Subject: Tube-launched folding camera quadcopter

Dear colleagues,

We buy jointly for several regional electricity network operators and will tender for 120 tube-launched folding camera quadcopters a year. After storms, crews launch one beside the vehicle, look over lines and insulators, and land it on the verge. Bids are scored on sturdiness and service before price, so think of a well-made professional tool, neither the cheapest nor a showpiece.

The tube exists. It has 200 mm clear bore and 530 mm clear length, and is open at the top. Its carrier holds the folded aircraft closed and lets go at the mouth. The crew must be able to switch the aircraft on while it sits in the tube. Once out, it must open by itself within half a second, and stay open in flight and on landing.

Ready to fly, it may weigh 2.5 kg. Each rotor must reach 12.6 N. Our vehicle chargers serve four-cell 14.8 V lithium packs, and our plan allows a mean draw of 260 W for 0.28 h, landing with a fifth of the charge left. The air is between 0 and 40 °C.

The camera must turn all round while the aircraft keeps its heading, and look from the horizon to straight down while the aircraft leans up to 30°. Parked on level ground, it must clear the ground by 40 mm whichever way it looks. The aircraft must stand on a 20° slope. What it stands on will get broken, and crews must be able to change that without tools.

It holds its position by satellite and works with our 2.4 GHz ground stations. The pilot must be able to cut all four rotors even when the flight computer has hung.

We expect a bidder with the usual shop of a small aircraft maker: composites, welding, sheet metal, machining and printing, with suppliers for castings, mouldings, extrusions, springs, circuit boards, heat treatment and plating.

Kind regards,
Joint Purchasing Office

**Design reasoning**

**Large rotors in a narrow tube**

The power allowance sets the rotors, and the rotors set everything else. I budget 2.2 kg, so each rotor carries 5.4 N in a hover. With 375 mm discs the air passes through them at about 4.5 m/s, and four rotors need 4 × 5.4 × 4.5 = 97 W in theory. If small drives turn 40% of the battery's power into that, the aircraft draws 243 W plus some 10 W for electronics. Rotors of 250 mm would need half as much again, about 365 W. At the full 2.5 kg even the large rotors would pass 260 W, so the mass budget is tighter than the permitted mass.

A 12.6 N rotor needs 12.6 N × 6.8 m/s = 86 W in theory, and about 144 W at its shaft if the blades are 60% efficient. At 3,900 rpm that is 0.35 N·m. A 3510 motor of 400 rpm/V gives 0.024 N·m per ampere, so 0.38 N·m at the controller's 16 A limit. That 8% margin rests on the guessed 60%. If the thrust test falls short, the limit must rise towards the motor's rated 18 A.

The body is an upright 65 mm square column around the battery. Four arms hinge near its top, 40 mm from the axis, and fold straight down. Folding them up from the same hub would put the motor pods' ends at 595 mm and make the aircraft 651 mm long. Folded down, it runs from the feet to the crown in 477 mm. The price is that the airstream of the launch presses the arms shut, so springs must open them.

A rigid propeller laid along the folded arm would hang below the feet and bring the length to 533 mm, which is too long. I therefore hinge each blade 16 mm from the rotor's axis and lay it back along the arm. Rotation throws it out. Folded, the blades' edges lie 90 mm from the axis, which makes 180 mm in the 200 mm bore. In flight, neighbouring discs pass with 22 mm between them.

**An arm that opens hard and then has no play**

Each arm is a 17 × 15 mm carbon tube, 245 mm from pin to motor. Full thrust bends it with 12.6 N × 212 mm at the clamp, only 14 MPa. A torsion spring of 1.7 mm music wire round the hinge pin gives 0.59 N·m folded and 0.21 N·m open, or a mean of 0.402 N·m × 1.66 rad = 0.67 J. With 0.15 kg at the arm's end and no air drag it would open in 0.24 s; I count on about 0.3 s.

That energy has to stop somewhere. A hard stop that yields 0.2 mm would see 2 × 0.67 J / 0.2 mm = 6,700 N. Instead the arm's root strikes a plate that a screw holds against squeezed rubber. It sinks 0.8 mm, and the force peaks near 1,300 N. That bends the tube harder than thrust does, with 16.3 N·m at the clamp or 86 MPa, still a fraction of its strength. Thrust puts 3.1 N·m on this buffer. Its preload is 4.3 N·m, so with a fresh pad the arm stands firm in flight. Rubber relaxes, and a 28% loss would use up the margin, so I must measure it and set when pads are changed.

The open spring cannot carry the arm's weight, 0.15 kg × 9.81 m/s² × 0.245 m = 0.36 N·m, once the rotors stop. A 5 mm sprung lock pin therefore rides up a ramp on the root and drops into a slot. I put the rebound on it at 2,100 N, an estimate to be tested. Setting the buffer's screw takes the remaining play out of the locked arm. The arm and leg pins slip in and are held by a head and an E-clip, or on the legs a spring cotter, because 7075-T6 can crack under the lasting stress of a press fit. Composite bushes are still pressed into the arm roots, but their 1 mm walls strain the metal less than a solid pin would.

**Standing up, and looking round**

Fixed feet inside the bore could stand on a 141 mm square at most. With the centre of mass roughly 290 mm up, that tips at 14°. Four legs that splay 31° between the arms give a 340 mm square and about 30°. Landing presses each leg's nose against the hub, and a sprung hook stops it folding inward. At three times its share of the weight, the leg's 7 × 5 mm carbon tube sees 16.2 N × 182 mm / 24.9 mm³ = 118 MPa. A wing screw holds it, so a broken one pulls out by hand. A bonded plug backs the tube wall under the screw. The leg's hinge can break too, and an E-clip on its pin would need a tool. A spring cotter of 1 mm wire therefore goes through the pin's end. Fingers pull it out by its eye, push the pin back and draw it by its head, and the leg comes away with its root, latch and spring.

The camera hangs below the body on three direct-drive axes and four silicone dampers. Two axes would be lighter, but then the aircraft would have to turn for the view. Roll covers 45° each way and pitch runs from 45° up to 135° down, enough for a 30° lean. Cables pass through the hollow motors, so yaw needs a stop. A fixed stop costs part of the turn. A loose ring with 22° of run each way moves the end to 185° on both sides.

**Power, wires and the cut-out**

The four-cell 6.2 Ah pack plugs in by hand. It is 52 mm wide and stands between the body's guides with 0.6 mm of play on each side. Two leads rise to a power board in the hub, where transistors switch the drive. The radio's kill channel turns these off by a wire of its own, which crosses the flight board but not its processor. The power button sits in the cap's roof, at the tube's open end.

The motor wires run inside the tubes. At the hinge they lie on a loose roller over the spring, and folding draws 19 mm from a loop in the hub. The radio box sheds 6 W. A fan moving 2 m³/h carries that off with air 9 K warmer.

**Made 120 times a year**

This volume pays for few moulds. Hub, roots, latches and blade hubs are milled from 7075-T6, which suits clevises with 3 mm cheeks. Arm, leg and lock pins are turned from 42CrMo4, and flat plates are laser cut. Shells, pods, gimbal arms and the camera housing are sintered PA12, which needs no tooling and lets satellite signals through the cap. Its pockets and hollows need openings for the powder. Blades are an exception: 960 a year in two hands, with 0.8 mm edges, justify moulding in PA6-GF30. Feet and the service cover are moulded rubber.

Motors, speed controller, radio, receiver, gimbal motors, camera and battery are bought.

The boards go into the body first, with their leads plugged. Each arm is built up with its motor, raised into its clevis from below, pinned and locked. The hub then goes onto the body, and the remaining plugs are made in the open before the cap closes. The radio box with its gimbal is wired on the bench and joins by one lead. Legs and blades come last. An arm comes off with its clip and pin once its motor plug is free and its lock pin is held up.

**Against the brief**

- Tube: met, 180 mm across and 477 mm long, with the blades laid along the arms.
- Mass: 2.2 kg estimated, to be weighed.
- Thrust of 12.6 N and draw of 260 W: both calculated, to be tested. Air at 40 °C raises the draw to about 262 W, a narrow miss, so mass must come down a little.
- Flight time: met by under 1% with a new pack in mild air, missed at 0 °C or with an aged one. 14.8 V × 6.2 Ah × 0.8 / 260 W = 0.282 h against 0.28 h. A 6 Ah pack would save some 20 g, but give only 0.273 h. A larger pack, or one kept warm until launch, has to be worked out, and its flight time at 0 °C checked.
- Opening within half a second: about 0.3 s estimated, to be tested. The buyer must give the launch speed; if drag then beats the spring's 0.21 N·m, the spring must be stronger. Launch shock is not known and also needs a test.
- Staying open: to be tested. The leg hook should bear about 25 N inward at the foot.
- Switching on in the tube: met, the button lies 65 mm below the open mouth.
- Camera travel: met. The view is not clear all round, since the legs and the hanging antennas cross a level picture.
- Ground clearance: met, 48 mm at the worst attitude.
- 20° slope: met on the estimated centre of mass.
- Leg change without tools: met, by the wing screw for tube and foot and by the spring cotter for the hinge. The cotter clears the folded arm beside it by 13 mm.
- Rotor cut-out, satellite reception and 2.4 GHz link: provided, to be tested. The ground stations' protocol is still to be asked for.
- Vehicle chargers: the pack has the right cells and voltage; the chargers' plugs are to be confirmed.
- 0 to 40 °C: to be tested. The radio's air leaves at 49 °C on the hottest day.
- Cost: not costed.

I accept some weak spots. On the ground, an arm eased out by hand stops short of its lock and must be lifted. Folding means pulling four knobs and pressing four latches. A battery change means undoing two screws. The compass sits above the power leads and relies on correction by measured current. That stays open until its error at full current is measured; if too large, the compass must move. Vents and open motors let water in, and after storms water on a bare board could drop the aircraft on someone. Every board, bought ones too, is therefore coated with acrylic lacquer, with its sockets and the barometer masked, at the price of harder repairs. A spray test with running rotors must show whether that is enough. Until it has, this is a dry-weather aircraft and I don't release it, because people stand below.

design.py (build123d, millimetres) builds the pieces and their assembly, and ends with product, the parts list, where each made piece names the folder of its shop programs. Its other words: bodies: what moves as one, the first standing still; joins: how the copies of a body hold; joints: a tree, each at 0 in the pose drawn; stops: copies that meet at the end of a range; followers: pushed along until they touch; springs: their two ends; cables: drawn only; order: each copy with the way it comes from, and how far; show: about six seconds of the product at work; yearly: how many are made in a year; spec: the ratings, loads, sizes and flows of such a product; drives: what moves each axis; tools: tool points with their payload; balances: it walks, flies, swims or balances; tolerances: datums, sizes and fits that matter, by piece. Part 1 of 4:

FILE: design.py
import functools
import math

from build123d import *


# Hub. Its heights count from its underside.
HUB_Z = 305  # underside of the hub above the floor
BODY_W, BODY_R = 65, 2  # square of the body and of the hub's flange, and its corner radius
FLANGE_T = 9
DECK_Z, DECK_T, DECK_HOLE, DECK_EDGE = 35, 9, 30, 1  # top of the core, with the way for the wires
CORE_DIAG, CORE_FILLET = 31, 4  # centre to the core's diagonal faces, where the legs stop
ROOM_FLAT, ROOM_DIAG, ROOM_R = 30, 28.4, 6.5  # room inside the core
CLEVIS_W, CLEVIS_GAP, CLEVIS_END, GAP_R = 27.6, 21.6, 47, 2.5
FLARE, FLARE_H = 0.6, 2  # lead-in of the clevises, which the arms enter from below, and of the lugs
BRIDGE_FROM, BRIDGE_Z, BRIDGE_TOP, BRIDGE_R = 29, 35.5, 39, 1
HINGE_R, HINGE_Z = 40, 15  # arm pin
WINDOW_W, WINDOW_Z, RECESS_Z, RECESS_TOP = 15.6, 4.5, 13, 33.8  # window for spring, wires and plug, and recess for the buffer
TAB_FROM, TAB_TO, TAB_W, TAB_Y, TAB_TOP, TAB_SCREW_Z = 17, 21.2, 8, 7, 45, 42  # tabs that hold the cap
STACK = 30.5  # standard square of M3 holes for flight electronics
BODY_SCREW = 25  # x and y of the screws between hub and body
LUG_W, LUG_GAP, LUG_ROOT, LUG_END, LUG_R, LUG_CORNER = 16.4, 11.2, 40.5, 49.5, 2, 1.5

# Arm. x runs out from the pin, z is square to the arm.
DIHEDRAL, ARM_FOLD = 5, 95
ARM_L, ARM_E = 245, 8  # pin to motor axis; tube axis above the pin
TUBE_D, TUBE_BORE, TUBE_FROM, TUBE_L, TUBE_PLAY = 17, 15, 13, 208, 0.1
KEY_HOLE, KEY_FROM_END, KEY_SCREW_L, KEY_PEG = 3.05, 7, 4, 2.9  # a hole at each end of the tube sets the motor upright: a set screw of the root enters one, a peg of the pod the other
PIN_D, PIN_PLAY, PIN_HEAD, PIN_HEAD_T, PIN_TAIL, PIN_END_PLAY = 5, 0.04, 8, 1.2, 2.2, 0.2  # every pin slips in, since 7075-T6 cracks under the lasting stress of a press fit
CLIP_GROOVE, CLIP_D, CLIP_T = 3.2, 7, 0.6  # DIN 6799
BUSH_OD, BUSH_L, BUSH_FLANGE, BUSH_T = 7, 5, 10, 1
KNUCKLE_W, KNUCKLE_R, KNUCKLE_END, ROOT_TOP = 19.4, 7, 12.5, 19
ROOT_BACK = HINGE_R - BODY_W / 2  # pin to the hub wall, which stops the folded arm
CREST_R, HAMMER_X, HAMMER_FROM = 19.5, -10, 11.6  # the root's round top, and the face that meets the buffer
RAMP_W, RAMP_X, RAMP_R, CREST_ANGLE = 6.2, -8.8, 17, 99  # the ramp that lifts the lock pin, which it meets at 10 degrees
SLEEVE_D, SLEEVE_END, RIB_W, SLEEVE_FILLET = 20, 33, 5, 2.5
EAR_W, EAR_FROM, EAR_Z, SLIT_W, SLIT_FROM, SLIT_TOP = 10, 25, -6.6, 1.5, 16, 0.4
CLAMP_X, CLAMP_Z, CLAMP_SPOT = 29, -3.7, 5
SLOT_W, SLOT_END, SLOT_TOP = 15, 10.6, 12.6  # room for spring and wires
WIRE_HOLE, WIRE_Z, WIRE_BUSH_BORE, WIRE_BUSH_L, WIRE_BUSH_RIM = 8, 9.5, 6.4, 2.4, 10
# The spring gives 0.21 N m open and 0.59 N m folded, 0.67 J in all; folded, its music wire stands at 1340 MPa, 0.66 of its strength.
# After a launch the arm is weightless, and the spring alone presses it home against air, wires and lock pin; on the ground it throws the arm up, which takes 0.45 J.
ARM_WIRE, ARM_COIL_R, ARM_TURNS, ARM_PITCH, ARM_PRELOAD = 1.7, 8, 7.25, 1.76, 52
SPRING_HUB_TIP, SPRING_ROOT_LEG, SPRING_HOLE = (-6.35, -13), 14, 2
ARBOR_D, ARBOR_BORE, ARBOR_L = 13, 7.2, 14.6  # rides on the ends of the bushes, and carries all the coils
ROLLER_D, ROLLER_BORE, ROLLER_L = 20, 18.4, 10.4  # turns loose on the coils, and keeps the motor's wires off them
ARM_SPRING_Y = ARM_TURNS * ARM_PITCH / 2
SPRING_HOLE_Z = ARM_COIL_R + ARM_WIRE / 2 - SPRING_HOLE / 2

# Buffer: a plate that a screw holds against a squeezed rubber pad. Heights count from the arm pin.
# Its preload, 4.3 N m, is more than full thrust gives, so it stands firm in flight; the arm's 0.67 J sink it 0.8 with 1300 N.
# The screw is set so that the lock pin just drops, which takes the play out of the locked arm.
BUFFER_W, BUFFER_H, BUFFER_R, BUFFER_Z, BUFFER_HOLE = 20.6, 7, 2.5, 14.5, 2.7
BUFFER_PLATE_T, BUFFER_PAD_T, BUFFER_SQUEEZE, BUFFER_SCREW_L, BUFFER_SINK = 2, 3, 0.3, 10, 5.6
BUFFER_SEAT = HINGE_R + HAMMER_X - BUFFER_PLATE_T - BUFFER_PAD_T + BUFFER_SQUEEZE

# Arm lock. Heights count from the top of the bridge. It bears 2500 N; the arm's rebound gives 2100 N at most. Pin, barrel and ramp are greased.
LOCK_X, LOCK_BOSS, LOCK_BOSS_H = 1, 9.8, TAB_TOP - BRIDGE_TOP  # outboard of the arm pin
LOCK_SEAT, LOCK_SEAT_FROM, LOCK_BOND = 7, -3.4, 0.04  # the barrel is bonded into bridge and boss
BARREL_D, BARREL_H, BARREL_ROOF = 8, 9.6, 1
LOCK_D, LOCK_PLAY, LOCK_TIP, LOCK_NOSE_L, LOCK_TRAVEL = 5, 0.05, -6.8, 9.4, 2.7
LOCK_NECK, LOCK_STEM, LOCK_STEM_OUT, LOCK_STEM_PLAY = 3.6, 3, 3, 0.1
LOCK_SLOT, LOCK_OVERRUN, LOCK_SLOT_FLOOR = 5.1, 1.4, 16.6  # the slot in the root is longer by what the buffer gives
KNOB_D, KNOB_H, KNOB_WAIST, KNOB_WAIST_H, KNOB_R = 6.5, 3.6, 4.8, 1.6, 1.2
LOCK_WIRE, LOCK_SPRING_D, LOCK_COILS, LOCK_SPRING_FREE = 0.4, 4.7, 4, 8.5
LOCK_SPRING_L = BARREL_H - BARREL_ROOF - LOCK_TIP - LOCK_NOSE_L

# Motor pod. The origin is where the motor's axis meets the tube's.
POD_R, POD_TOP, POD_FLARE, POD_SEAT_Z, POD_DECK_T, POD_WELL = 23.6, 9, 20, 5, 4, 44
POD_GROOVE_Z, POD_GROOVE_H, POD_GROOVE = 3.6, 0.9, 0.6
NOSE_R, NOSE_W, NOSE_TOP, NOSE_EDGE, NOSE_LOW = 30, 25, 10, 4.8, -4.4
NECK_END, NECK_HALF, NECK_SIDE, NECK_FLAT, COLLAR_L, COLLAR_UP = -53, 10.5, 4, 5, 7, 0.7
NECK_MARKS, NECK_MARK_PITCH, NECK_RIB_D = 3, 6.5, 1.6
GRIPS, GRIP_PITCH, GRIP_W = 4, 2.6, 1.2  # short ribs across the neck's shoulders
TUBE_END = TUBE_FROM + TUBE_L - ARM_L
POD_SCREWS = [(x, s * 11.5) for x in (-48.5, -28) for s in (1, -1)] + [(26, 0)]
POD_BOSS_D, POD_BOSS_H, POD_SCREW_Z, POD_GAP = 5.2, 6.5, -2, 0.3
POD_ROOM_R, POD_WIRE_D, POD_WIRE_SLOT, BOND = 18, 11, 9, 0.2  # BOND: room for the epoxy, on the diameter
COVER_Z, COVER_TAPER, COVER_WALL, FIN_Z, FIN_T, FIN_PITCH = -4, 3.4, 1.5, -6.4, 1.4, 3.2

# Motor: 3510 outrunner. Heights count from its mounting face.
MOTOR_D, MOTOR_H, MOTOR_RIM_H, BELL_FROM, BELL_LIP = 43, 21.5, 20, 4.5, 0.4
MOTOR_BASE_D, MOTOR_BASE_T, MOTOR_PCD = 37, 4, 25  # four M3 on a 25 circle
STATOR_D, STATOR_H, STATOR_Z, STATOR_BORE, COIL_OUT = 35, 10, 5.5, 13, 1.1
SHAFT_D, SHAFT_OUT, SEAT_D, SEAT_T, PROP_SCREW = 4, 8.8, 18, 4.5, 6
BEARING_D, BEARING_W = 9, 4  # 684
BEARING_ZS = (0, MOTOR_H - SEAT_T - 0.5 - BEARING_W)

# Propeller. Heights count from the motor's seat.
PIVOT_Y, CLAMP_W, CLAMP_T, CAP_PLATE_T = 16, 10, 2.2, 1.5
ROOT_R, ROOT_T, STOP_PLAY = 6, 3, 0.2
PIVOT_D, PIVOT_HOLE, WASHER_D, WASHER_BORE, WASHER_T = 4, 4.25, 9, 4.3, 0.8  # the blade turns on a post of its hub, between PTFE washers
WAVE_T, WAVE_GAP = 0.5, 0.7  # a wave washer gives the blade its friction
CLAMP_GAP = ROOT_T + 2 * WASHER_T + WAVE_GAP
HUB_SCREW_SINK = 3.7
BLADE_PAST = 2.2  # a folded blade meets the stop so many degrees further on
BLADE_LAND = 0.8  # thickness of the edges
# Blade sections: distance from the pivot, leading edge y and z, trailing edge y and z, thickness, camber.
BLADE_ROWS = [(7, 6, 0, -6, 0, 3, 0), (12, 6.8, 0.1, -7.5, -0.3, 3, 0), (20, 8.2, 0.4, -10.8, -1.5, 3, 0.2), (32, 9, 1.7, -14.6, -3.6, 2.9, 0.7),
              (46, 9.4, 3.7, -18, -5.5, 2.7, 1.1), (62, 9.8, 5.6, -20, -6.6, 2.5, 1.3), (80, 10, 6.7, -21, -6.6, 2.3, 1.4), (100, 9.5, 6.7, -21, -5.6, 2.1, 1.3),
              (120, 8.2, 5.8, -20.2, -4.2, 1.9, 1.1), (140, 6.6, 4.6, -19.5, -3, 1.7, 0.9), (154, 5.2, 3.8, -19, -2.3, 1.5, 0.7), (163, 3.2, 3.1, -17.8, -2, 1.4, 0.6),
              (168, 0.4, 2.3, -15.7, -1.6, 1.2, 0.4), (171, -4, 1.2, -12, -0.8, 1, 0.1)]
HANDS = (1, -1, 1, -1)  # 1 turns clockwise seen from above; neighbours must turn against each other, so two propellers are mirrored

# Leg. z runs up along the leg from the pin, x outward.
SPLAY, LEG_R, LEG_Z, LEG_E = 31, 45.5, 6, 8.5
LEG_D, LEG_BORE, LEG_L, LEG_TOP, FOOT_H, FOOT_PLUG = 7, 5, 367, 9, 9.3, 7
LEG_PLUG_L = 25  # fills the tube under the wing screw
LEG_PIN_D, LEG_PIN_HEAD, LEG_PIN_HEAD_T, LEG_PLAY = 3, 5, 0.8, 0.1
LEG_PIN_TAIL, COTTER_WIRE, COTTER_HOLE, COTTER_TIP = 2.6, 1, 1.2, 3.5  # a spring cotter holds the leg pin, so that fingers can free it
COTTER_EYE_X, COTTER_EYE_Y, COTTER_EYE_R, COTTER_GAP = 8, 2.6, 2.5, 0.9  # its eye and its bent leg, from the pin's axis
COTTER_AT = PIN_END_PLAY + COTTER_WIRE / 2  # from the lug to the cotter's middle
LEG_SLEEVE_D, LEG_SLEEVE_BORE, LEG_SLEEVE_L = 4, 3.02, 10.8  # is bonded into the root, and keeps the spring there
LEG_ROOT_W, LEG_ROOT_IN, LEG_ROOT_OUT, LEG_ROOT_END, LEG_EAR_R = 11, 3, 14.5, -11, 3.7
LEG_NOSE_TOP, LEG_NOSE_LOW, LEG_THROAT = 24, 18, 6  # heights above the pin with the leg open
HEEL_X, HEEL_TO, HEEL_EDGE, LEG_FILLET = LUG_ROOT - LEG_R, -1.5, 1.6, 2.5  # the folded leg stops flat on its heel, whose edges clear the lugs' corners
WING_Z, WING_PAD, WING_PAD_L, WING_SCREW_L, WING_SPAN, WING_T = -2.5, 16.5, 7, 10, 17, 4
LEG_SLOT_W, LEG_SLOT_FLOOR, LEG_SLOT_TOP = 6, 3.6, 8
LEG_WIRE, LEG_COIL_R, LEG_TURNS, LEG_PITCH, LEG_PRELOAD, LEG_SPRING_LEG = 0.9, 2.8, 4 + 1 / 3, 0.95, 28, 6.5  # 0.04 N m open

# Leg latch: a hook in the root's nose, which drops behind the hub's wall; it bears 25 N inward at the foot. A finger on its tail lifts it.
# Its places count from the leg pin with the leg open, those of slot and spring along the leg.
LATCH_T, LATCH_SLOT, LATCH_FLOOR, LATCH_LIFT = 3, 3.2, 13, 13
LATCH_PIVOT, LATCH_PIN_D, LATCH_PIN_L, LATCH_PIN_BOND = (-5, 16.5), 2, 10, 0.03
LATCH_HOLE, LATCH_HOLE_Z, LATCH_HOLE_DEPTH, LATCH_PLAY = 9, 21.5, 4.5, 0.25
BARB_Z, BARB_LAND, BARB_L, LATCH_NECK_Z, LATCH_NECK_H, LATCH_FILLET = 15.7, 0.7, 2.6, 18.3, 2.9, 1
LATCH_HEEL, LATCH_HEEL_L, LATCH_UNDER, LATCH_TAIL = -0.8, 1.8, 15.4, 17
LATCH_SPRING_X, LATCH_SEAT_D, LATCH_SEAT_DEPTH, LATCH_NOTCH_W, LATCH_NOTCH_R = 11, 3, 1.5, 3.6, 0.5
LATCH_WIRE, LATCH_SPRING_D, LATCH_COILS, LATCH_SPRING_FREE, LATCH_SPRING_L = 0.25, 2.6, 6, 7.2, 5.5

# Cap. Heights count from the hub's deck.
CAP_W, CAP_R, CAP_H, CAP_WALL, ROOF_H = 64, 1.5, 58, 1.6, 14
CROWN_D, CROWN_H, DISH_D, DISH_DEPTH, DISH_BAR = 40, 9, 23, 2.5, 2.5
NICHE_W, NICHE_H, NICHE_DEPTH, NICHE_R = 31, 30, 9, 2
VENT_Y, VENT_W, VENT_FROM, VENT_DEPTH = 12.5, 2.2, 43, 7
SWITCH_AT, SWITCH_Z, BUTTON_W, BUTTON_TOP = (25.5, -18.5), 53.6, 4, 15  # power button in the roof
SWITCH_W, SWITCH_H, SWITCH_STEM, SWITCH_TRAVEL, SWITCH_PINS, SWITCH_PLAY, SWITCH_WALL = 5.8, 7, 2.8, 2, 3.5, 0.3, 1.2
ESC_W, ESC_T, ESC_PARTS, ESC_POST, TRAY_POST = 36, 1.6, 1.1, 15, 45
MR_R, MR_W, MR_D, MR_H, MR_PITCH, XT_PAIR_L = 8.8, 12, 5.3, 13, 3.5, 16  # the motors' MR30 plugs and the supply's XT60, as mated
TRAY_W, TRAY_T, TRAY_HOLE, GNSS_W, GNSS_H = 38, 2, 12, 24, 7

# Body. Heights count from its underside.
BODY_H, BODY_WALL, FLOOR_T = 164, 3.6, 3
BODY_Z = HUB_Z - BODY_H
BAY = BODY_W / 2 - BODY_WALL  # centre to the inside of the walls
TRUSS_FROM, TRUSS_PITCH, TRUSS_BASE, TRUSS_APEX, TRUSS_HALF, TRUSS_DEPTH, TRUSS_R = 14.5, 51, 26.5, 24, 16.5, 2.4, 1.2
DOOR_H, DOOR_GAP, DOOR_SCREW_X, DOOR_SCREW_Z, DOOR_OPEN = 140.7, 0.6, 25.5, 6.5, 109
HINGE_X, HINGE_L, HINGE_W, HINGE_T, HINGE_KNUCKLE, HINGE_PIN, HINGE_HOLE_X, HINGE_HOLE_Z = 19.5, 16, 20, 0.9, 3, 1.5, 4.5, 6.2
DOOR_AXIS_Z = DOOR_H + DOOR_GAP / 2
PORT_W, PORT_H, PORT_Z, PORT_RIM, PORT_T = 26, 9, 153.5, 2, 1.2
PORT_WALL, PORT_BEAD, PORT_BEAD_L, PORT_NOTCH = 1.5, 0.5, 1, 5  # the rubber cover's skirt and bead, and a notch for the nail
SHELF_Z, SHELF_T, POST_D, POST_H = 142, 2, 9, 5  # shelf for the boards
RAIL_X, RAIL_T, RAIL_H, RAIL_PLAY, HEAD_PLAY = 18, 2, 11, 0.6, 1  # battery guides
INLET_X, INLET_L, INLET_W, INLET_PITCH, INLETS, RAIL_WINDOW = 24, 6, 3, 5, 7, 6  # the fan's air comes in through the floor and the guides
CORNER_D, CORNER_H, LIP_W, LIP_H, LIP_T = 8, 9, 12, 2, 1.4
PACK_W, PACK_D, PACK_H, PACK_R = 52, 48, 112, 3
PAD_T, PAD_SQUEEZE, PAD_W, PAD_H, PAD_IN = 3, 1, 40, 6, 5  # two strips, near the door's hinges and near its screws
STRAP_W, STRAP_T, STRAP_TAB = 20, 0.8, 36  # the pack is pulled out by the tab of a strap round its middle
PACK_Y = -BAY + PAD_T - PAD_SQUEEZE + PACK_D / 2
XT_Y, XT_Z, XT_W, XT_H, XT_L, XT_FLANGE_T, XT_SCREW, WEB_T = 4, 131, 16, 8.6, 8, 2.5, 11.5, 4.5  # XT60 panel plug
XT_GRIP_L, PACK_LEAD_X, PACK_LEAD_Y = 10, 14, -4  # the pack's XT60 socket hangs on two leads, and is plugged by hand
XT_CUP_X, XT_CUP_D, XT_CUP_L, XT_PIN = 3.6, 4.2, 2.5, 3.5  # its contacts and their solder cups
LEAD_X, LEAD_Y, LEAD_SLOT_W, LEAD_SLOT_D = 7, 22.5, 24, 8  # way of the battery leads
FLIGHT_L, FLIGHT_W, FLIGHT_CORNER, BOARD_T, GROMMET_D, GROMMET_NECK, GROMMET_T = 54, 40, 3.5, 1.6, 9, 6, 1.3  # the rims as squeezed from 1.5
POWER_L, POWER_W, POWER_CORNER, POWER_POST, BOARD_HOLE = 44, 52, 10, 14.8, 3.2
SPACER_D, SPACER_NECK = 6.5, 4  # the neck passes the grommet and seats on the insert
FLIGHT_Z = BODY_Z + SHELF_Z + SHELF_T + POST_H + GROMMET_T
POWER_Z = FLIGHT_Z + BOARD_T + GROMMET_T + POWER_POST

# Bottom box and antennas. Heights count from the body's underside.
BOX_W, BOX_D, BOX_H, BOX_STRAIGHT, BOX_TAPER, BOX_WALL, BOX_R, BOX_HOLE = 39, 46, 50, 29, 4.5, 1.6, 2.5, 19
BOX_SCREW_X, BOX_SCREW_Z, BOX_LUG_W, BOX_LUG_T, BOX_SLOT_W, BOX_SLOT_H = 13, -16, 7, 4.6, 12, 2.4
OUTLET_X, OUTLET_Y, OUTLET_L, OUTLET_W = 12.8, 15, 12, 4  # air outlets in the floor
RADIO_X, RADIO_W, RADIO_D, RADIO_H, RADIO_FIN_H, RADIO_Z = 4, 26, 30, 12, 6, -21.5
FAN_W, FAN_T, FAN_PITCH, FAN_HOLE, FAN_BORE, FAN_HUB, FAN_STRUT_T, FAN_BLADES, FAN_PLAY = 25, 10, 20, 2.8, 22.6, 14, 1.8, 7, 0.6  # 25 mm fan
LEDGE_Y, LEDGE_W, LEDGE_H, LEDGE_SCREW, RADIO_TRAY_D = 17.4, 16, 6, (-5, 19.4), 42.4  # the radio's tray lies on two ledges of the box
DOWN_X, DOWN_Y, DOWN_W, DOWN_D = 2.5, 18.8, 13, 4.8  # slot that passes the radio's plug
SMA_D, SMA_PITCH, SMA_HOLE, SMA_AF, SMA_NUT_T, JACK_IN = 6.35, 0.706, 6.5, 8, 1.6, 5.5  # SMA bulkhead jack, 1/4-36
SMA_OUT, SMA_GRIP = 7.2, 4.4  # IEC 61169-15 asks 5.54 clear of the panel nut, and 4.32 of thread
JACK_HEX_T, JACK_COLLAR, JACK_PLAY = 2, 12, 0.3  # a collar holds the jack's hexagon against turning
ANT_X, ANT_Y, ANT_Z, ANT_LEAN, ANT_L, ANT_D, ANT_TIP, ANT_NUT_L = -31.7, 10, -6, 21, 96, 8.6, 3.4, 5

# Gimbal.
DAMPER_X, DAMPER_Y, DAMPER_D, DAMPER_H, DAMPER_NECK, DAMPER_RIM = 10.5, 13.5, 7, 6, 3.5, 5.4
PLATE_W, PLATE_D, PLATE_T = 28, 34, 2
DRIVER_W, DRIVER_D, DRIVER_HOLE, DRIVER_POST, DRIVER_T, DRIVER_SCREW = 26, 28, 8.5, 1.9, 1.2, 8.1
PLATE_SLOT, YAW_LEAD_X = 4, -3  # way for the gimbal's cables
PLATE_Z = BODY_Z - BOX_H + BOX_WALL + DAMPER_H
GM_D, GM_H, GM_END, GM_BORE, GM_SCREW, GM_PILOT, GM_GRIP = 14, 7, 2.4, 2.4, 4.5, 0.6, 1.2  # gimbal motor
YAW_Z = PLATE_Z - GM_H  # face of the yaw rotor
CAM_Z, CAM_Y = 69, -9  # where roll and pitch cross
YOKE_D, YOKE_W, YOKE_T, YAW_BOSS, YOKE_BEND, YOKE_GROOVE = 16, 10, 2.8, 5.2, 4, 1.8
YAW_RELIEF, YAW_RELIEF_Y = 16, 6.5  # slope under the yaw seat, which lets the camera pass at full roll
# Yaw stop: a loose ring round the motor meets a screw head, and the yaw arm's tooth runs on in the ring's notch; it ends at 185 degrees each way.
STOP_RING_D, STOP_RING_PLAY, STOP_RING_H, STOP_TOOTH_H, STOP_TOOTH_ARC, STOP_RUN, STOP_SCREW_Y = 17, 0.6, 4.4, 1.6, 14, 22, 8.8
FINGER_T, FINGER_R, FINGER_ARC, FINGER_ANGLE, FINGER_END = 2, 9.4, 44, 150, 11.5  # pitch stop, which meets the roll arm
ROLL_Y, PITCH_X = 12, 2.5  # faces of the roll and pitch rotors
CAM_W, CAM_L, CAM_H, CAM_R, CAM_WALL, CAM_LID_T = 17.8, 23, 17, 2, 1.3, 1.4
HOOD_D, HOOD_L, LENS_D, MODULE_W, MODULE_L, MODULE_PLAY = 11, 1.5, 8, 14, 15, 0.5
CAM_PAD_W, CAM_PAD_H, CAM_PAD_T, CAM_PAD_SINK, CAM_BAY_L, CAM_BAY_H = 8, 12, 1, 0.3, 4, 5  # a foam pad holds the module; a bay behind it takes its plug
LID_SCREW_Y, LID_SCREW_Z = 8.4, 4.2

# Cables and their plugs on the boards
PHASE_D, LEAD_D, SIGNAL_D, BOX_LEAD_D, THIN_D, LOOM_D = 2.2, 4.4, 2.2, 2.6, 1.4, 0.8
PHASE_R, LOOP_R, LOOP_Z, PAST_R, PAST_Y = 11, 19.5, 12, 19.7, -1.5  # the motors' wires hang in a loop in the hub, rise through the deck and pass the speed controller's edge
PLUG_H, PLUG_T, PLUG_L, LEAD_HOLE = 4.3, 2.9, 8, 3  # JST SH
LINK_Y, LINK_XS, ESC_PLUG_AT, GNSS_PLUG_AT, BOX_PLUG_AT, SWITCH_PLUG_AT = 5.8, (-23.3, -18.4), (-23.3, -8), (23.3, -10.5), (0, 14.5), (19.3, -5)
LOOM_PLUG, DRIVER_PLUG_X, COAX_PLUG, RADIO_PLUG_X, FAN_PLUG_X = (4.5, 11.5), -11.2, (-7, 4.5), 10, -3

# Fasteners.
CLEAR = {1.6: 1.8, 1.7: 2, 2: 2.4, 2.2: 2.5, 2.5: 2.9, 3: 3.4}
PITCH = {1.6: 0.35, 2: 0.4, 2.5: 0.45, 3: 0.5}
SLIP, LEAD_IN, MOUTH = 0.05, 0.4, 0.3  # play of a pilot; chamfer of an end that goes in first, and of the hole that takes it
INSERT_L = {2: 3, 2.5: 4, 3: 5}
M3_WASHER = 7, 3.2, 0.5  # ISO 7089: outside, bore, thickness
POST_AF, POST_STUD, POST_THREAD = 5.5, 6, 7

UP, DOWN = (Align.CENTER, Align.CENTER, Align.MIN), (Align.CENTER, Align.CENTER, Align.MAX)
QUARTERS = [Rot(0, 0, 90 * k) for k in range(4)]
FACING = {"+x": Rot(0, 90, 0), "-x": Rot(0, -90, 0), "+y": Rot(-90, 0, 0), "-y": Rot(90, 0, 0), "+z": Rot(0, 0, 0), "-z": Rot(180, 0, 0)}


def turned(x, z, angle):
    """The point (x, z) turned anticlockwise about the origin."""
    c, s = math.cos(math.radians(angle)), math.sin(math.radians(angle))
    return x * c - z * s, x * s + z * c


def corners(x, y):
    return [(x, y), (-x, y), (-x, -y), (x, -y)]


def near(vertices, low, high):
    """The vertices of a sketch that lie between two distances from its origin."""
    return [v for v in vertices if low < math.hypot(v.X, v.Y) < high]


def touching(x, z, radius, side):
    """Where a line from (x, z) touches a circle about the origin."""
    return turned(radius, 0, math.degrees(math.atan2(z, x) + side * math.acos(radius / math.hypot(x, z))))


def mouth(d, size=MOUTH):
    """The chamfer of a hole whose mouth is at z = 0."""
    return Cone(d / 2, d / 2 + size, size, align=DOWN, mode=Mode.SUBTRACT)


def drilled(d, depth):
    """A blind hole from z = 0 down, with the drill's point."""
    with BuildPart() as hole:
        with BuildSketch(Plane.XZ):
            Polygon((0, 0), (0, -depth - d / 2 * math.tan(math.radians(31))), (d / 2, -depth), (d / 2, 0), align=None)
        revolve(axis=Axis.Z)
    return hole.part


# ---------------------------------------------------------------- hub and arm hinge

def flange_outline():
    with BuildSketch() as flange:
        Rectangle(BODY_W, BODY_W)
        with PolarLocations(LUG_END / 2, 4, 45):
            Rectangle(LUG_END, LUG_W)
        with PolarLocations(LUG_END, 4, 45):
            RectangleRounded(2 * (LUG_END - LUG_ROOT), LUG_GAP, LUG_CORNER, mode=Mode.SUBTRACT)
        fillet(near(flange.vertices(), 0, LUG_ROOT - 0.1), LUG_R)
        chamfer(near(flange.vertices(), LUG_END, math.hypot(LUG_END, LUG_GAP / 2) + 0.01), FLARE)
    return flange.sketch


def core_outline():
    with BuildSketch() as core:
        Rectangle(2 * CORE_DIAG, 2 * CORE_DIAG, rotation=45)
        Rectangle(2 * CLEVIS_END, CLEVIS_W)
        Rectangle(CLEVIS_W, 2 * CLEVIS_END)
        fillet(near(core.vertices(), 0, HINGE_R), CORE_FILLET)
    return core.sketch


def room_outline():
    with BuildSketch() as room:
        Rectangle(2 * ROOM_FLAT, 2 * ROOM_FLAT)
        Rectangle(2 * ROOM_DIAG, 2 * ROOM_DIAG, rotation=45, mode=Mode.INTERSECT)
        fillet(room.vertices(), ROOM_R)
    return room.sketch


def bridge_outline():
    with BuildSketch() as bridges:
        with PolarLocations((BRIDGE_FROM + CLEVIS_END) / 2, 4):
            Rectangle(CLEVIS_END - BRIDGE_FROM, CLEVIS_W)
        add(core_outline(), mode=Mode.INTERSECT)
    return bridges.sketch


def tab_outline():
    with BuildSketch() as tabs:
        with Locations(*QUARTERS), Locations(((TAB_FROM + TAB_TO) / 2, TAB_Y)):
            RectangleRounded(TAB_TO - TAB_FROM, TAB_W, 0.8)
    return tabs.sketch


def gap_outline():
    """A clevis seen from outside: y across, and the hub's z up."""
    half, knee = CLEVIS_GAP / 2, FLANGE_T + FLARE_H
    wide = half + FLARE * knee / FLARE_H
    with BuildSketch() as gap:
        Polygon((wide, 0), (half, knee), (half, BRIDGE_Z), (-half, BRIDGE_Z), (-half, knee), (-wide, 0), align=None)
        fillet(gap.vertices().group_by(Axis.Y)[-1], GAP_R)
    return gap.sketch


def opening(width, low, high):
    with BuildSketch() as window:
        with Locations((0, (low + high) / 2)):
            RectangleRounded(width, high - low, GAP_R)
    return window.sketch


def make_hub():
    with BuildPart() as hub:
        extrude(flange_outline(), FLANGE_T)
        extrude(Pos(0, 0, FLANGE_T) * core_outline(), DECK_Z - FLANGE_T)
        extrude(Pos(0, 0, DECK_Z) * bridge_outline(), BRIDGE_TOP - DECK_Z)
        extrude(Pos(0, 0, DECK_Z) * tab_outline(), TAB_TOP - DECK_Z)
        ends = hub.edges().filter_by(lambda e: abs(max(abs(e.center().X), abs(e.center().Y)) - CLEVIS_END) < 0.01)
        fillet(ends.group_by(Axis.Z)[0], HINGE_Z - FLANGE_T)
        ends = hub.edges().filter_by(lambda e: abs(max(abs(e.center().X), abs(e.center().Y)) - CLEVIS_END) < 0.01)
        fillet(ends.group_by(Axis.Z)[-1], BRIDGE_R)
        with Locations(*QUARTERS), Locations((HINGE_R + LOCK_X, 0, BRIDGE_TOP)):
            Cylinder(LOCK_BOSS / 2, LOCK_BOSS_H, align=UP)
        extrude(room_outline(), DECK_Z - DECK_T, mode=Mode.SUBTRACT)
        for quarter in QUARTERS:
            for cut, floor in ((gap_outline(), BODY_W / 2), (opening(CLEVIS_GAP, RECESS_Z, RECESS_TOP), BUFFER_SEAT), (opening(WINDOW_W, WINDOW_Z, HINGE_Z + GAP_R), ROOM_FLAT - 0.5)):
                extrude(quarter * (Plane.YZ.offset(floor) * cut), CLEVIS_END - floor + 1, dir=(quarter * Pos(1, 0, 0)).position, mode=Mode.SUBTRACT)
        with Locations(*QUARTERS):
            for side, way in ((1, "+y"), (-1, "-y")):
                with Locations(Pos(HINGE_R, side * CLEVIS_W / 2, HINGE_Z) * FACING[way]):
                    Cylinder(PIN_D / 2, CLEVIS_W / 2, align=DOWN, mode=Mode.SUBTRACT)
                    mouth(PIN_D)
            with Locations(Pos(BUFFER_SEAT, 0, HINGE_Z + BUFFER_Z) * FACING["+x"]):
                Cylinder(2.5 / 2, BUFFER_SEAT - DECK_HOLE / 2 + 1, align=DOWN, mode=Mode.SUBTRACT)
            with Locations((HINGE_R + LOCK_X, 0, TAB_TOP)):
                Cylinder(LOCK_SEAT / 2, TAB_TOP - BRIDGE_Z, align=DOWN, mode=Mode.SUBTRACT)
                mouth(LOCK_SEAT)
            with Locations(Pos(TAB_FROM, TAB_Y, TAB_SCREW_Z) * FACING["+x"]):
                Cylinder(2.5 / 2, TAB_TO - TAB_FROM, align=UP, mode=Mode.SUBTRACT)
            with Locations((STACK / 2, STACK / 2, DECK_Z)):
                Cylinder(3 / 2, DECK_T, align=DOWN, mode=Mode.SUBTRACT)
            with Locations((BODY_SCREW, BODY_SCREW)):
                Cylinder(CLEAR[3] / 2, FLANGE_T, align=UP, mode=Mode.SUBTRACT)
            with Locations(Rot(0, 0, 45) * Pos(LEG_R, -LUG_W / 2, LEG_Z) * FACING["-y"]):
                Cylinder(LEG_PIN_D / 2, LUG_W, align=DOWN, mode=Mode.SUBTRACT)
                mouth(LEG_PIN_D)
            with Locations(Rot(0, 0, 45) * Pos(CORE_DIAG, 0, LEG_Z + LATCH_HOLE_Z) * FACING["+x"]):
                add(drilled(LATCH_HOLE, LATCH_HOLE_DEPTH), mode=Mode.SUBTRACT)
        with Locations((0, 0, DECK_Z), Pos(0, 0, DECK_Z - DECK_T) * FACING["-z"]):
            Cylinder(DECK_HOLE / 2, DECK_T / 2, align=DOWN, mode=Mode.SUBTRACT)
            mouth(DECK_HOLE, DECK_EDGE)
    return hub.part


def knuckle_outline():
    """The root's knuckle seen along the pin: heel, round, hammer face and round top."""
    low, high = (turned(HAMMER_X, z, -DIHEDRAL) for z in (HAMMER_FROM, math.sqrt(CREST_R ** 2 - HAMMER_X ** 2)))
    heel, brow = (KNUCKLE_END / 3, -ROOT_BACK), (math.sqrt(CREST_R ** 2 - ROOT_TOP ** 2), ROOT_TOP)
    with BuildSketch() as knuckle:
        with BuildLine():
            Polyline(high, low, touching(*low, KNUCKLE_R, 1), touching(*heel, KNUCKLE_R, -1), heel, (KNUCKLE_END, -ROOT_BACK), (KNUCKLE_END, ROOT_TOP), brow)
            ThreePointArc(brow, (0, CREST_R), high)
        make_face()
        Circle(KNUCKLE_R)
    return knuckle.sketch


def ramp_outline():
    """What stays of the knuckle in the groove between its two hammer faces: the ramp rises evenly to the crest."""
    foot = math.degrees(math.acos(RAMP_X / RAMP_R))
    start, middle, crest = (turned(RAMP_R + (CREST_R - RAMP_R) * part, 0, foot + (CREST_ANGLE - foot) * part - DIHEDRAL) for part in (0, 0.5, 1))
    with BuildSketch() as ramp:
        with BuildLine():
            ThreePointArc(crest, middle, start)
            Polyline(start, turned(RAMP_X, 0, -DIHEDRAL), (0, 0), crest)
        make_face()
    return ramp.sketch


def groove_outline():
    with BuildSketch() as groove:
        Polygon((0, 0), *[turned(2 * CREST_R, 0, angle - DIHEDRAL) for angle in (CREST_ANGLE, 180)], align=None)
        add(ramp_outline(), mode=Mode.SUBTRACT)
    return groove.sketch


def sleeve_outline():
    """The root's sleeve seen along the tube, with its ridge and its clamp ear."""
    ridge = (RIB_W / 2, ROOT_TOP - ARM_E)
    foot = touching(*ridge, SLEEVE_D / 2, -1)
    with BuildSketch() as sleeve:
        Circle(SLEEVE_D / 2)
        Polygon(foot, ridge, (-ridge[0], ridge[1]), (-foot[0], foot[1]), align=None)
        Rectangle(EAR_W, ARM_E - EAR_Z, align=(Align.CENTER, Align.MAX))
        fillet([v for v in near(sleeve.vertices(), 0, SLEEVE_D / 2 + 0.1) if v.Y < -1], SLEEVE_FILLET)
    return Pos(0, ARM_E) * sleeve.sketch


def make_arm_root():
    with BuildPart() as root:
        extrude(Plane.XZ * knuckle_outline(), KNUCKLE_W / 2, both=True)
        extrude(Plane.XZ * groove_outline(), RAMP_W / 2, both=True, mode=Mode.SUBTRACT)
        extrude(Plane.YZ.offset(KNUCKLE_END) * sleeve_outline(), SLEEVE_END - KNUCKLE_END, dir=(1, 0, 0))
        with Locations(((KNUCKLE_END + EAR_FROM) / 2, 0, ARM_E - SLEEVE_D / 2)):
            Box(EAR_FROM - KNUCKLE_END, SLEEVE_D, SLEEVE_D, align=DOWN, mode=Mode.SUBTRACT)
        with Locations(Pos(TUBE_FROM, 0, ARM_E) * FACING["+x"]):
            Cylinder((TUBE_D + TUBE_PLAY) / 2, SLEEVE_END, align=UP, mode=Mode.SUBTRACT)
        with Locations(Pos(TUBE_FROM, 0, WIRE_Z) * FACING["+x"]):
            Cylinder(WIRE_HOLE / 2, TUBE_FROM - SLOT_END + MOUTH, align=DOWN, mode=Mode.SUBTRACT)
        chamfer(root.edges().filter_by(GeomType.CIRCLE).filter_by(lambda e: abs(e.radius - TUBE_D / 2) < 0.1).sort_by(Axis.X)[-1], LEAD_IN)
        with BuildSketch(Plane.XY.offset(SLOT_TOP)):
            with Locations((SLOT_END, 0)):
                RectangleRounded(SLEEVE_END, SLOT_W, GAP_R, align=(Align.MAX, Align.CENTER))
        extrude(amount=-SLEEVE_END, mode=Mode.SUBTRACT)
        with Locations((0, 0, ARM_E - SLEEVE_D / 2)):
            Box(2 * KNUCKLE_END, SLOT_W, SLEEVE_D, align=DOWN, mode=Mode.SUBTRACT)
        with BuildSketch(Plane.XY.offset(SLIT_TOP)):
            with Locations((SLEEVE_END, 0)):
                SlotOverall(2 * (SLEEVE_END - SLIT_FROM), SLIT_W)
        extrude(amount=-SLEEVE_D, mode=Mode.SUBTRACT)
        with Locations(FACING["+y"]):
            Cylinder(BUSH_OD / 2, KNUCKLE_W, mode=Mode.SUBTRACT)
        with Locations(Pos(CLAMP_X, 0, CLAMP_Z) * FACING["-y"]):
            Cylinder(2.5 / 2, SLEEVE_D, mode=Mode.SUBTRACT)
            Cylinder(CLEAR[2.5] / 2, SLEEVE_D, align=UP, mode=Mode.SUBTRACT)
        with Locations(Pos(CLAMP_X, -EAR_W / 2, CLAMP_Z) * FACING["-y"]):
            Cylinder(CLAMP_SPOT / 2, SLEEVE_D, align=UP, mode=Mode.SUBTRACT)
        with Locations(Pos(TUBE_FROM, ARM_SPRING_Y, SPRING_HOLE_Z) * FACING["+x"]):
            Cylinder(SPRING_HOLE / 2, TUBE_FROM / 2, align=DOWN, mode=Mode.SUBTRACT)
        with Locations((TUBE_FROM + KEY_FROM_END, 0, ARM_E)):
            Cylinder(3 / 2, ROOT_TOP, align=UP, mode=Mode.SUBTRACT)
        with BuildSketch(Plane(Rot(0, DIHEDRAL, 0) * Pos(LOCK_X + LOCK_OVERRUN / 2, 0, LOCK_SLOT_FLOOR))):
            SlotCenterToCenter(LOCK_OVERRUN, LOCK_SLOT)
        extrude(amount=ROOT_TOP, mode=Mode.SUBTRACT)
    return root.part


def headed_pin(d, length, head, head_t):
    """A hinge pin; the head lies under z = 0."""
    with BuildPart() as pin:
        Cylinder(head / 2, head_t, align=DOWN)
        Cylinder((d - PIN_PLAY) / 2, length, align=UP)
        chamfer(pin.edges().group_by(Axis.Z)[-1], LEAD_IN)
    return pin.part


def make_arm_pin():
    with BuildPart() as pin:
        add(headed_pin(PIN_D, CLEVIS_W + PIN_TAIL, PIN_HEAD, PIN_HEAD_T))
        with Locations((0, 0, CLEVIS_W + PIN_END_PLAY)):
            add(ring(PIN_HEAD, CLIP_GROOVE, CLIP_T + SLIP), mode=Mode.SUBTRACT)
    return pin.part


def make_leg_pin():
    with BuildPart() as pin:
        add(headed_pin(LEG_PIN_D, LUG_W + LEG_PIN_TAIL, LEG_PIN_HEAD, LEG_PIN_HEAD_T))
        with Locations(Pos(0, 0, LUG_W + COTTER_AT) * FACING["+x"]):
            Cylinder(COTTER_HOLE / 2, 2 * LEG_PIN_D, mode=Mode.SUBTRACT)
    return pin.part


def buffer_outline():
    with BuildSketch() as buffer:
        RectangleRounded(BUFFER_W, BUFFER_H, BUFFER_R)
    return buffer.sketch


def make_buffer_plate():
    """The face that the arm meets is z = 0."""
    with BuildPart() as plate:
        extrude(buffer_outline(), -BUFFER_PLATE_T)
        CounterSinkHole(BUFFER_HOLE / 2, BUFFER_SINK / 2, counter_sink_angle=90)
    return plate.part


def make_buffer_pad():
    with BuildPart() as pad:
        extrude(buffer_outline(), BUFFER_PAD_T)
        Cylinder(BUFFER_PAD_T / 2, BUFFER_PAD_T, align=UP, mode=Mode.SUBTRACT)
    return pad.part


@functools.cache
def ring(outer, inner, height):
    with BuildPart() as tube:
        Cylinder(outer / 2, height, align=UP)
        Cylinder(inner / 2, height, align=UP, mode=Mode.SUBTRACT)
    return tube.part


def torsion_spring(wire, coil_r, half, legs):
    with BuildPart() as spring:
        with Locations(Pos(0, -half - wire / 2 - 0.01, 0) * FACING["+y"]):
            add(ring(2 * coil_r + wire + 0.02, 2 * coil_r - wire - 0.02, 2 * half + wire + 0.02))
        for y, (start, tip) in zip((-half, half), legs):
            with BuildSketch(Plane((start[0], y, start[1]), z_dir=(tip[0] - start[0], 0, tip[1] - start[1]))):
                Circle(wire / 2)
            extrude(amount=math.dist(start, tip))
    return spring.part


ARM_SPRING_LEGS = [(touching(*SPRING_HUB_TIP, ARM_COIL_R, -1), SPRING_HUB_TIP), (turned(0, ARM_COIL_R, DIHEDRAL), turned(SPRING_ROOT_LEG, ARM_COIL_R, DIHEDRAL))]
LEG_SPRING_TIPS = [(LUG_ROOT - LEG_R + LEG_WIRE / 2 - 0.05, 1 - LEG_Z), turned(LEG_SLOT_FLOOR - LEG_WIRE / 2, -LEG_SPRING_LEG, SPLAY)]
LEG_SPRING_LEGS = [(touching(*tip, LEG_COIL_R, side), tip) for tip, side in zip(LEG_SPRING_TIPS, (-1, 1))]
LEG_SPRING_Y = LEG_TURNS * LEG_PITCH / 2


def make_arm_spring():
    return torsion_spring(ARM_WIRE, ARM_COIL_R, ARM_SPRING_Y, ARM_SPRING_LEGS)


def make_spring_arbor():
    with BuildPart() as arbor:
        Cylinder(ARBOR_D / 2, ARBOR_L, align=UP)
        Cylinder(ARBOR_BORE / 2, ARBOR_L, align=UP, mode=Mode.SUBTRACT)
        with Locations((0, 0, ARBOR_L), FACING["-z"]):
            mouth(ARBOR_BORE, LEAD_IN)
    return arbor.part


def make_wire_roller():
    return ring(ROLLER_D, ROLLER_BORE, ROLLER_L)


def make_leg_spring():
    return torsion_spring(LEG_WIRE, LEG_COIL_R, LEG_SPRING_Y, LEG_SPRING_LEGS)


def make_lock_barrel():
    with BuildPart() as barrel:
        with Locations((0, 0, LOCK_BOSS_H)):
            Cylinder(BARREL_D / 2, BARREL_H - LOCK_BOSS_H, align=UP)
            Cylinder((LOCK_SEAT - LOCK_BOND) / 2, LOCK_BOSS_H - LOCK_SEAT_FROM, align=DOWN)
        chamfer(barrel.edges().group_by(Axis.Z)[0], MOUTH)
        with Locations((0, 0, BARREL_H - BARREL_ROOF)):
            Cylinder((LOCK_D + LOCK_PLAY) / 2, 2 * BARREL_H, align=DOWN, mode=Mode.SUBTRACT)
        Cylinder((LOCK_STEM + LOCK_STEM_PLAY) / 2, BARREL_H, align=UP, mode=Mode.SUBTRACT)
    return barrel.part


def make_lock_pin():
    with BuildPart() as pin:
        with Locations((0, 0, LOCK_TIP)):
            Cylinder(LOCK_D / 2, LOCK_NOSE_L, align=UP)
            chamfer(pin.edges().filter_by(GeomType.CIRCLE), MOUTH)
            Cylinder(LOCK_NECK / 2, BARREL_H - BARREL_ROOF - LOCK_TRAVEL - LOCK_TIP, align=UP)
            Cylinder(LOCK_STEM / 2, BARREL_H + LOCK_STEM_OUT - LOCK_TIP, align=UP)
        chamfer(pin.edges().group_by(Axis.Z)[-1], LEAD_IN / 2)
    return pin.part


def make_lock_knob():
    with BuildPart() as knob:
        with Locations((0, 0, KNOB_WAIST_H)):
            Cylinder(KNOB_D / 2, KNOB_H - KNOB_WAIST_H, align=UP)
        fillet(knob.edges().group_by(Axis.Z)[-1], KNOB_R)
        Cylinder(KNOB_WAIST / 2, KNOB_WAIST_H, align=UP)
        Cylinder(LOCK_STEM / 2, KNOB_H, align=UP, mode=Mode.SUBTRACT)
    return knob.part


def make_lock_spring():
    return ring(LOCK_SPRING_D, LOCK_SPRING_D - 2 * LOCK_WIRE, LOCK_SPRING_L)


# ---------------------------------------------------------------- motor pod and propeller

def pod_outline(inset):
    """The pod from above: a round cup that flares into the neck."""
    with BuildSketch() as pod:
        Circle(POD_R - inset)
        Rectangle(POD_R + POD_FLARE / 2 + 1, 2 * (NECK_HALF - inset), align=(Align.MAX, Align.CENTER))
        fillet([v for v in near(pod.vertices(), 0, POD_R + 0.1) if v.X < 0 and abs(v.Y) > 1], POD_FLARE + inset)
    return pod.sketch


def neck_outline(grow):
    with BuildSketch() as neck:
        half, flat = NECK_HALF + grow, NECK_FLAT + grow / 2
        Polygon((half, 0), (half, NECK_SIDE), (flat, half), (-flat, half), (-half, NECK_SIDE), (-half, 0), align=None)
    return neck.sketch


def nose_block():
    with BuildPart() as nose:
        with BuildSketch(Plane.XZ):
            Polygon((0, NOSE_LOW), (NOSE_R - 1, NOSE_LOW), (NOSE_R, NOSE_LOW + 1), (NOSE_R, NOSE_EDGE), (POD_R - 0.5, NOSE_TOP), (0, NOSE_TOP), align=None)
        revolve(axis=Axis.Z)
        with Locations((POD_R / 2, 0)):
            Box(NOSE_R, NOSE_W, 4 * NOSE_TOP, align=(Align.MIN, Align.CENTER, Align.CENTER), mode=Mode.INTERSECT)
    return nose.part


def make_motor_pod():
    with BuildPart() as pod:
        extrude(pod_outline(0), POD_GROOVE_Z)
        extrude(pod_outline(POD_GROOVE), POD_TOP)
        extrude(Pos(0, 0, POD_GROOVE_Z + POD_GROOVE_H) * pod_outline(0), POD_TOP - POD_GROOVE_Z - POD_GROOVE_H - POD_GROOVE)
        add(nose_block())
        extrude(Plane.YZ.offset(NECK_END) * neck_outline(-0.1), -NECK_END - POD_R + 2, dir=(1, 0, 0))
        extrude(Plane.YZ.offset(NECK_END) * neck_outline(COLLAR_UP), COLLAR_L, dir=(1, 0, 0))
        for s in (1, -1):
            for part in (0.15, 0.5):
                with Locations(Pos(NECK_END + COLLAR_L, s * (NECK_HALF - 0.3 + part * (NECK_FLAT - NECK_HALF)), NECK_SIDE + part * (NECK_HALF - NECK_SIDE)) * FACING["+x"]):
                    Cylinder(NECK_RIB_D / 2, NECK_MARKS * NECK_MARK_PITCH, align=UP)
        with BuildSketch(*[Plane.YZ.offset(NECK_END + COLLAR_L + (k + 0.5) * GRIP_PITCH) for k in range(GRIPS)]):
            add(neck_outline(COLLAR_UP))
            with Locations((0, (NECK_SIDE + NECK_HALF) / 2 + 1)):
                Rectangle(3 * NECK_HALF, (NECK_HALF - NECK_SIDE) / 2, mode=Mode.INTERSECT)
        extrude(amount=GRIP_W)
        with Locations(*POD_SCREWS[:4]):
            Cylinder(POD_BOSS_D / 2, POD_BOSS_H, align=UP)
        Box(3 * POD_WELL, 2 * POD_WELL, POD_TOP, align=DOWN, mode=Mode.SUBTRACT)
        with Locations((NECK_END + COLLAR_L + NECK_MARKS * NECK_MARK_PITCH / 2, 0, NECK_HALF)), GridLocations(NECK_MARK_PITCH, 0, NECK_MARKS, 1):
            Box(2.4, 1.5 * NECK_FLAT, 1.6, mode=Mode.SUBTRACT)
        with Locations((0, 0, POD_SEAT_Z)):
            Cylinder(POD_WELL / 2, POD_TOP, align=UP, mode=Mode.SUBTRACT)
        Cylinder(POD_ROOM_R, POD_SEAT_Z - POD_DECK_T, align=UP, mode=Mode.SUBTRACT)
        Cylinder(BEARING_D / 2 + 0.5, POD_TOP, align=UP, mode=Mode.SUBTRACT)
        with PolarLocations(MOTOR_PCD / 2, 4, 45):
            Cylinder(CLEAR[3] / 2, POD_TOP, align=UP, mode=Mode.SUBTRACT)
        with PolarLocations(MOTOR_PCD / 2 + 1.5, 3, -90, 270):
            Cylinder(POD_WIRE_SLOT / 3, POD_TOP, align=UP, mode=Mode.SUBTRACT)  # cooling air
        with Locations((-POD_WELL / 2 + 0.5, 0)):
            Box(POD_WIRE_D, POD_WIRE_SLOT, POD_SEAT_Z, align=(Align.MIN, Align.CENTER, Align.MIN), mode=Mode.SUBTRACT)
        with Locations(Pos(TUBE_END, 0, 0) * FACING["+x"]):
            Cylinder((TUBE_D + BOND) / 2, -NECK_END, align=DOWN, mode=Mode.SUBTRACT)
            Cylinder(POD_WIRE_D / 2 - 1.2, POD_WIRE_SLOT, align=UP, mode=Mode.SUBTRACT)
        with Locations((TUBE_END - KEY_FROM_END, 0, TUBE_BORE / 2 - LEAD_IN)):
            Cone(KEY_PEG / 2 - LEAD_IN, KEY_PEG / 2, LEAD_IN, align=UP)
            with Locations((0, 0, LEAD_IN)):
                Cylinder(KEY_PEG / 2, (TUBE_D - TUBE_BORE) / 2 + 2 * BOND, align=UP)
        with Locations(*POD_SCREWS):
            Cylinder(1.7 / 2, POD_BOSS_H - 1, align=UP, mode=Mode.SUBTRACT)
    return pod.part

def make_pod_cover():
    with BuildPart() as cover:
        loft([pod_outline(POD_GROOVE), Pos(0, 0, COVER_Z) * pod_outline(COVER_TAPER)])
        add(nose_block())
        with BuildSketch(Plane.XY.offset(FIN_Z)):
            with GridLocations(FIN_PITCH, 0, int(2 * POD_R / FIN_PITCH), 1):
                Rectangle(FIN_T, 2 * POD_R)
            add(pod_outline(COVER_TAPER + 0.2), mode=Mode.INTERSECT)
        extrude(amount=COVER_Z - FIN_Z)
        with Locations(Pos(NECK_END, 0, 0) * FACING["+x"]):
            Cylinder(TUBE_D / 2 + COVER_WALL, TUBE_END - NECK_END + COVER_WALL, align=UP)
        with Locations(*[Pos(NECK_END + k * FIN_PITCH, 0, 0) * FACING["+x"] for k in range(int((TUBE_END - NECK_END) / FIN_PITCH) + 1)]):
            Cylinder(NECK_HALF + COLLAR_UP / 2, FIN_T, align=UP)
        with Locations(*POD_SCREWS[:4]):
            Cylinder(POD_BOSS_D / 2, -POD_SCREW_Z, align=DOWN)
        Box(3 * POD_WELL, 2 * POD_WELL, 2 * POD_TOP, align=UP, mode=Mode.SUBTRACT)
        with Locations((-POD_ROOM_R + 1, 0, -POD_GAP)):
            Box(POD_WELL, 2 * POD_WELL, 1, align=(Align.MAX, Align.CENTER, Align.MIN), mode=Mode.SUBTRACT)  # lets the screws squeeze the tube
        Cylinder(POD_ROOM_R, -COVER_Z - COVER_WALL, align=DOWN, mode=Mode.SUBTRACT)
        with GridLocations(2 * FIN_PITCH, 0, 4, 1), Locations((FIN_PITCH, 0)):
            Box(FIN_PITCH - FIN_T - 0.2, POD_ROOM_R, -FIN_Z, align=DOWN, mode=Mode.SUBTRACT)  # air inlets and drains
        with Locations(Pos(TUBE_END, 0, 0) * FACING["+x"]):
            Cylinder(TUBE_D / 2, -NECK_END, align=DOWN, mode=Mode.SUBTRACT)
            Cylinder(-COVER_Z - COVER_WALL, POD_WIRE_SLOT, align=UP, mode=Mode.SUBTRACT)
        with Locations(*[Pos(x, y, POD_SCREW_Z) for x, y in POD_SCREWS]):
            Cylinder(CLEAR[2.2] / 2, -2 * POD_SCREW_Z, mode=Mode.SUBTRACT)
            Cylinder(2.2, NECK_HALF, align=DOWN, mode=Mode.SUBTRACT)
    return cover.part


def make_arm_tube():
    with BuildPart() as tube:
        add(ring(TUBE_D, TUBE_BORE, TUBE_L))
        with Locations(*[Pos(0, 0, z) * FACING["-x"] for z in (KEY_FROM_END, TUBE_L - KEY_FROM_END)]):
            Cylinder(KEY_HOLE / 2, TUBE_D, align=UP, mode=Mode.SUBTRACT)
    return tube.part


def make_motor_base():
    with BuildPart() as base:
        with BuildSketch():
            Circle(MOTOR_BASE_D / 2)
            with PolarLocations(MOTOR_BASE_D / 2 - 1, 4):
                Circle(7.5, mode=Mode.SUBTRACT)
            with PolarLocations(MOTOR_PCD / 2, 4, 45):
                Circle(3 / 2, mode=Mode.SUBTRACT)
        extrude(amount=MOTOR_BASE_T)
        Cylinder(STATOR_BORE / 2, MOTOR_H - SEAT_T - 0.5, align=UP)
        Cylinder(BEARING_D / 2 - 1, MOTOR_H, align=UP, mode=Mode.SUBTRACT)
        with Locations(*[(0, 0, z) for z in BEARING_ZS]):
            Cylinder(BEARING_D / 2, BEARING_W, align=UP, mode=Mode.SUBTRACT)
    return base.part


def make_motor_windings():
    with BuildPart() as stator:
        with Locations((0, 0, STATOR_Z + STATOR_H / 2)):
            Cylinder(STATOR_D / 2, STATOR_H)
            Cylinder(STATOR_D / 2 - 1, STATOR_H + 2 * COIL_OUT)
            Cylinder(STATOR_BORE / 2, MOTOR_H, mode=Mode.SUBTRACT)
            with PolarLocations(STATOR_D * 0.42, 12, 15):
                Box(STATOR_D * 0.3, 1.4, MOTOR_H, mode=Mode.SUBTRACT)
    return stator.part


def make_motor_bearing():
    with BuildPart() as bearing:
        add(ring(BEARING_D, SHAFT_D + 0.04, BEARING_W))
        with Locations((0, 0, 0), (0, 0, BEARING_W - 0.3)):
            add(ring(BEARING_D - 1.4, SHAFT_D + 1.6, 0.3), mode=Mode.SUBTRACT)
    return bearing.part


def make_motor_bell():
    r, gap, under = MOTOR_D / 2, STATOR_D / 2 + 0.25, MOTOR_H - SEAT_T
    with BuildPart() as bell:
        with BuildSketch(Plane.XZ):
            Polygon((0, -1.2), (SHAFT_D / 2 + 0.8, -1.2), (SHAFT_D / 2 + 0.8, -0.1), (SHAFT_D / 2, -0.1), (SHAFT_D / 2, under), (SEAT_D / 2, under), (SEAT_D / 2 + 1, MOTOR_RIM_H - 1.6),
                    (gap, MOTOR_RIM_H - 1.6), (gap, BELL_FROM), (r, BELL_FROM), (r, MOTOR_RIM_H - 3), (r - 0.4, MOTOR_RIM_H - 2.7), (r, MOTOR_RIM_H - 2.4), (r, MOTOR_RIM_H - 0.8), (r - 0.8, MOTOR_RIM_H),
                    (r - 1.8, MOTOR_RIM_H), (r - 1.8 - BELL_LIP, MOTOR_RIM_H - BELL_LIP), (SEAT_D / 2, MOTOR_H - 0.2), (SEAT_D / 2, MOTOR_H), (SHAFT_D / 2, MOTOR_H), (SHAFT_D / 2, MOTOR_H + SHAFT_OUT - 0.4), (SHAFT_D / 2 - 0.4, MOTOR_H + SHAFT_OUT), (0, MOTOR_H + SHAFT_OUT), align=None)
        revolve(axis=Axis.Z)
        with Locations((0, PROP_SCREW, MOTOR_H), (0, -PROP_SCREW, MOTOR_H)):
            Cylinder(2.5 / 2, SEAT_T, align=DOWN, mode=Mode.SUBTRACT)
    return bell.part


def clamp_outline():
    with BuildSketch() as clamp:
        SlotCenterToCenter(2 * PIVOT_Y, CLAMP_W, rotation=90)
    return clamp.sketch


def stop_outline():
    """The block between the blades, which stops them folded."""
    with BuildSketch() as block:
        Rectangle(CLAMP_W, 2 * (PIVOT_Y - ROOT_R - STOP_PLAY))
    return block.sketch


def make_blade_hub():
    with BuildPart() as hub:
        extrude(clamp_outline(), CLAMP_T)
        extrude(stop_outline(), CLAMP_T + CLAMP_GAP)
        with Locations((0, PIVOT_Y), (0, -PIVOT_Y)):
            Cylinder(PIVOT_D / 2, CLAMP_T + CLAMP_GAP, align=UP)
        with Locations((0, 0, CLAMP_T + CLAMP_GAP)):
            Hole((SHAFT_D + SLIP) / 2)
            with Locations((0, PROP_SCREW), (0, -PROP_SCREW)):
                CounterBoreHole(CLEAR[2.5] / 2, CLAMP_SPOT / 2, HUB_SCREW_SINK)
            with Locations((0, PIVOT_Y), (0, -PIVOT_Y)):
                Hole(2.5 / 2)
    return hub.part


def make_blade_cap_plate():
    with BuildPart() as plate:
        extrude(clamp_outline(), CAP_PLATE_T)
        with Locations((0, 0, CAP_PLATE_T)):
            Hole((SHAFT_D + 0.3) / 2)
            with Locations((0, PIVOT_Y), (0, -PIVOT_Y)):
                Hole(CLEAR[2.5] / 2)
    return plate.part


def blade_line(row, hand, side):
    """Points from the leading to the trailing edge of a section: side 1 on its back, -1 on its face, 0 between them."""
    s, lead_y, lead_z, trail_y, trail_z, thick, camber = row
    flat = max(0, 1 - (s - BLADE_ROWS[0][0]) / 20)  # the flat root fades into the aerofoil
    edge = BLADE_LAND + (ROOT_T - BLADE_LAND) * flat
    return [Vector(-s, hand * (lead_y + (trail_y - lead_y) * t), lead_z + (trail_z - lead_z) * t + camber * 4 * t * (1 - t) + side * (edge + (thick - edge) * full) / 2)
            for t, full in ((0, 0), (0.1, 0.62), (0.3, 1), (0.55, 0.85), (0.8, 0.42), (1, 0))]


def blade(hand):
    with BuildPart() as part:
        for row in BLADE_ROWS:
            back, face = blade_line(row, hand, 1), blade_line(row, hand, -1)
            with BuildSketch(Plane.YZ.offset(-row[0])):
                with BuildLine():
                    Spline([(p.Y, p.Z) for p in back])
                    Line((back[-1].Y, back[-1].Z), (face[-1].Y, face[-1].Z))
                    Spline([(p.Y, p.Z) for p in reversed(face)])
                    Line((face[0].Y, face[0].Z), (back[0].Y, back[0].Z))
                make_face()
        loft()
        with BuildSketch():
            Circle(ROOT_R)
            Rectangle(BLADE_ROWS[0][0], 2 * ROOT_R, align=(Align.MAX, Align.CENTER))
            Circle(PIVOT_HOLE / 2, mode=Mode.SUBTRACT)
        extrude(amount=ROOT_T / 2, both=True)
    return part.part


def make_blade_cw():
    return blade(1)


def make_blade_ccw():
    return blade(-1)
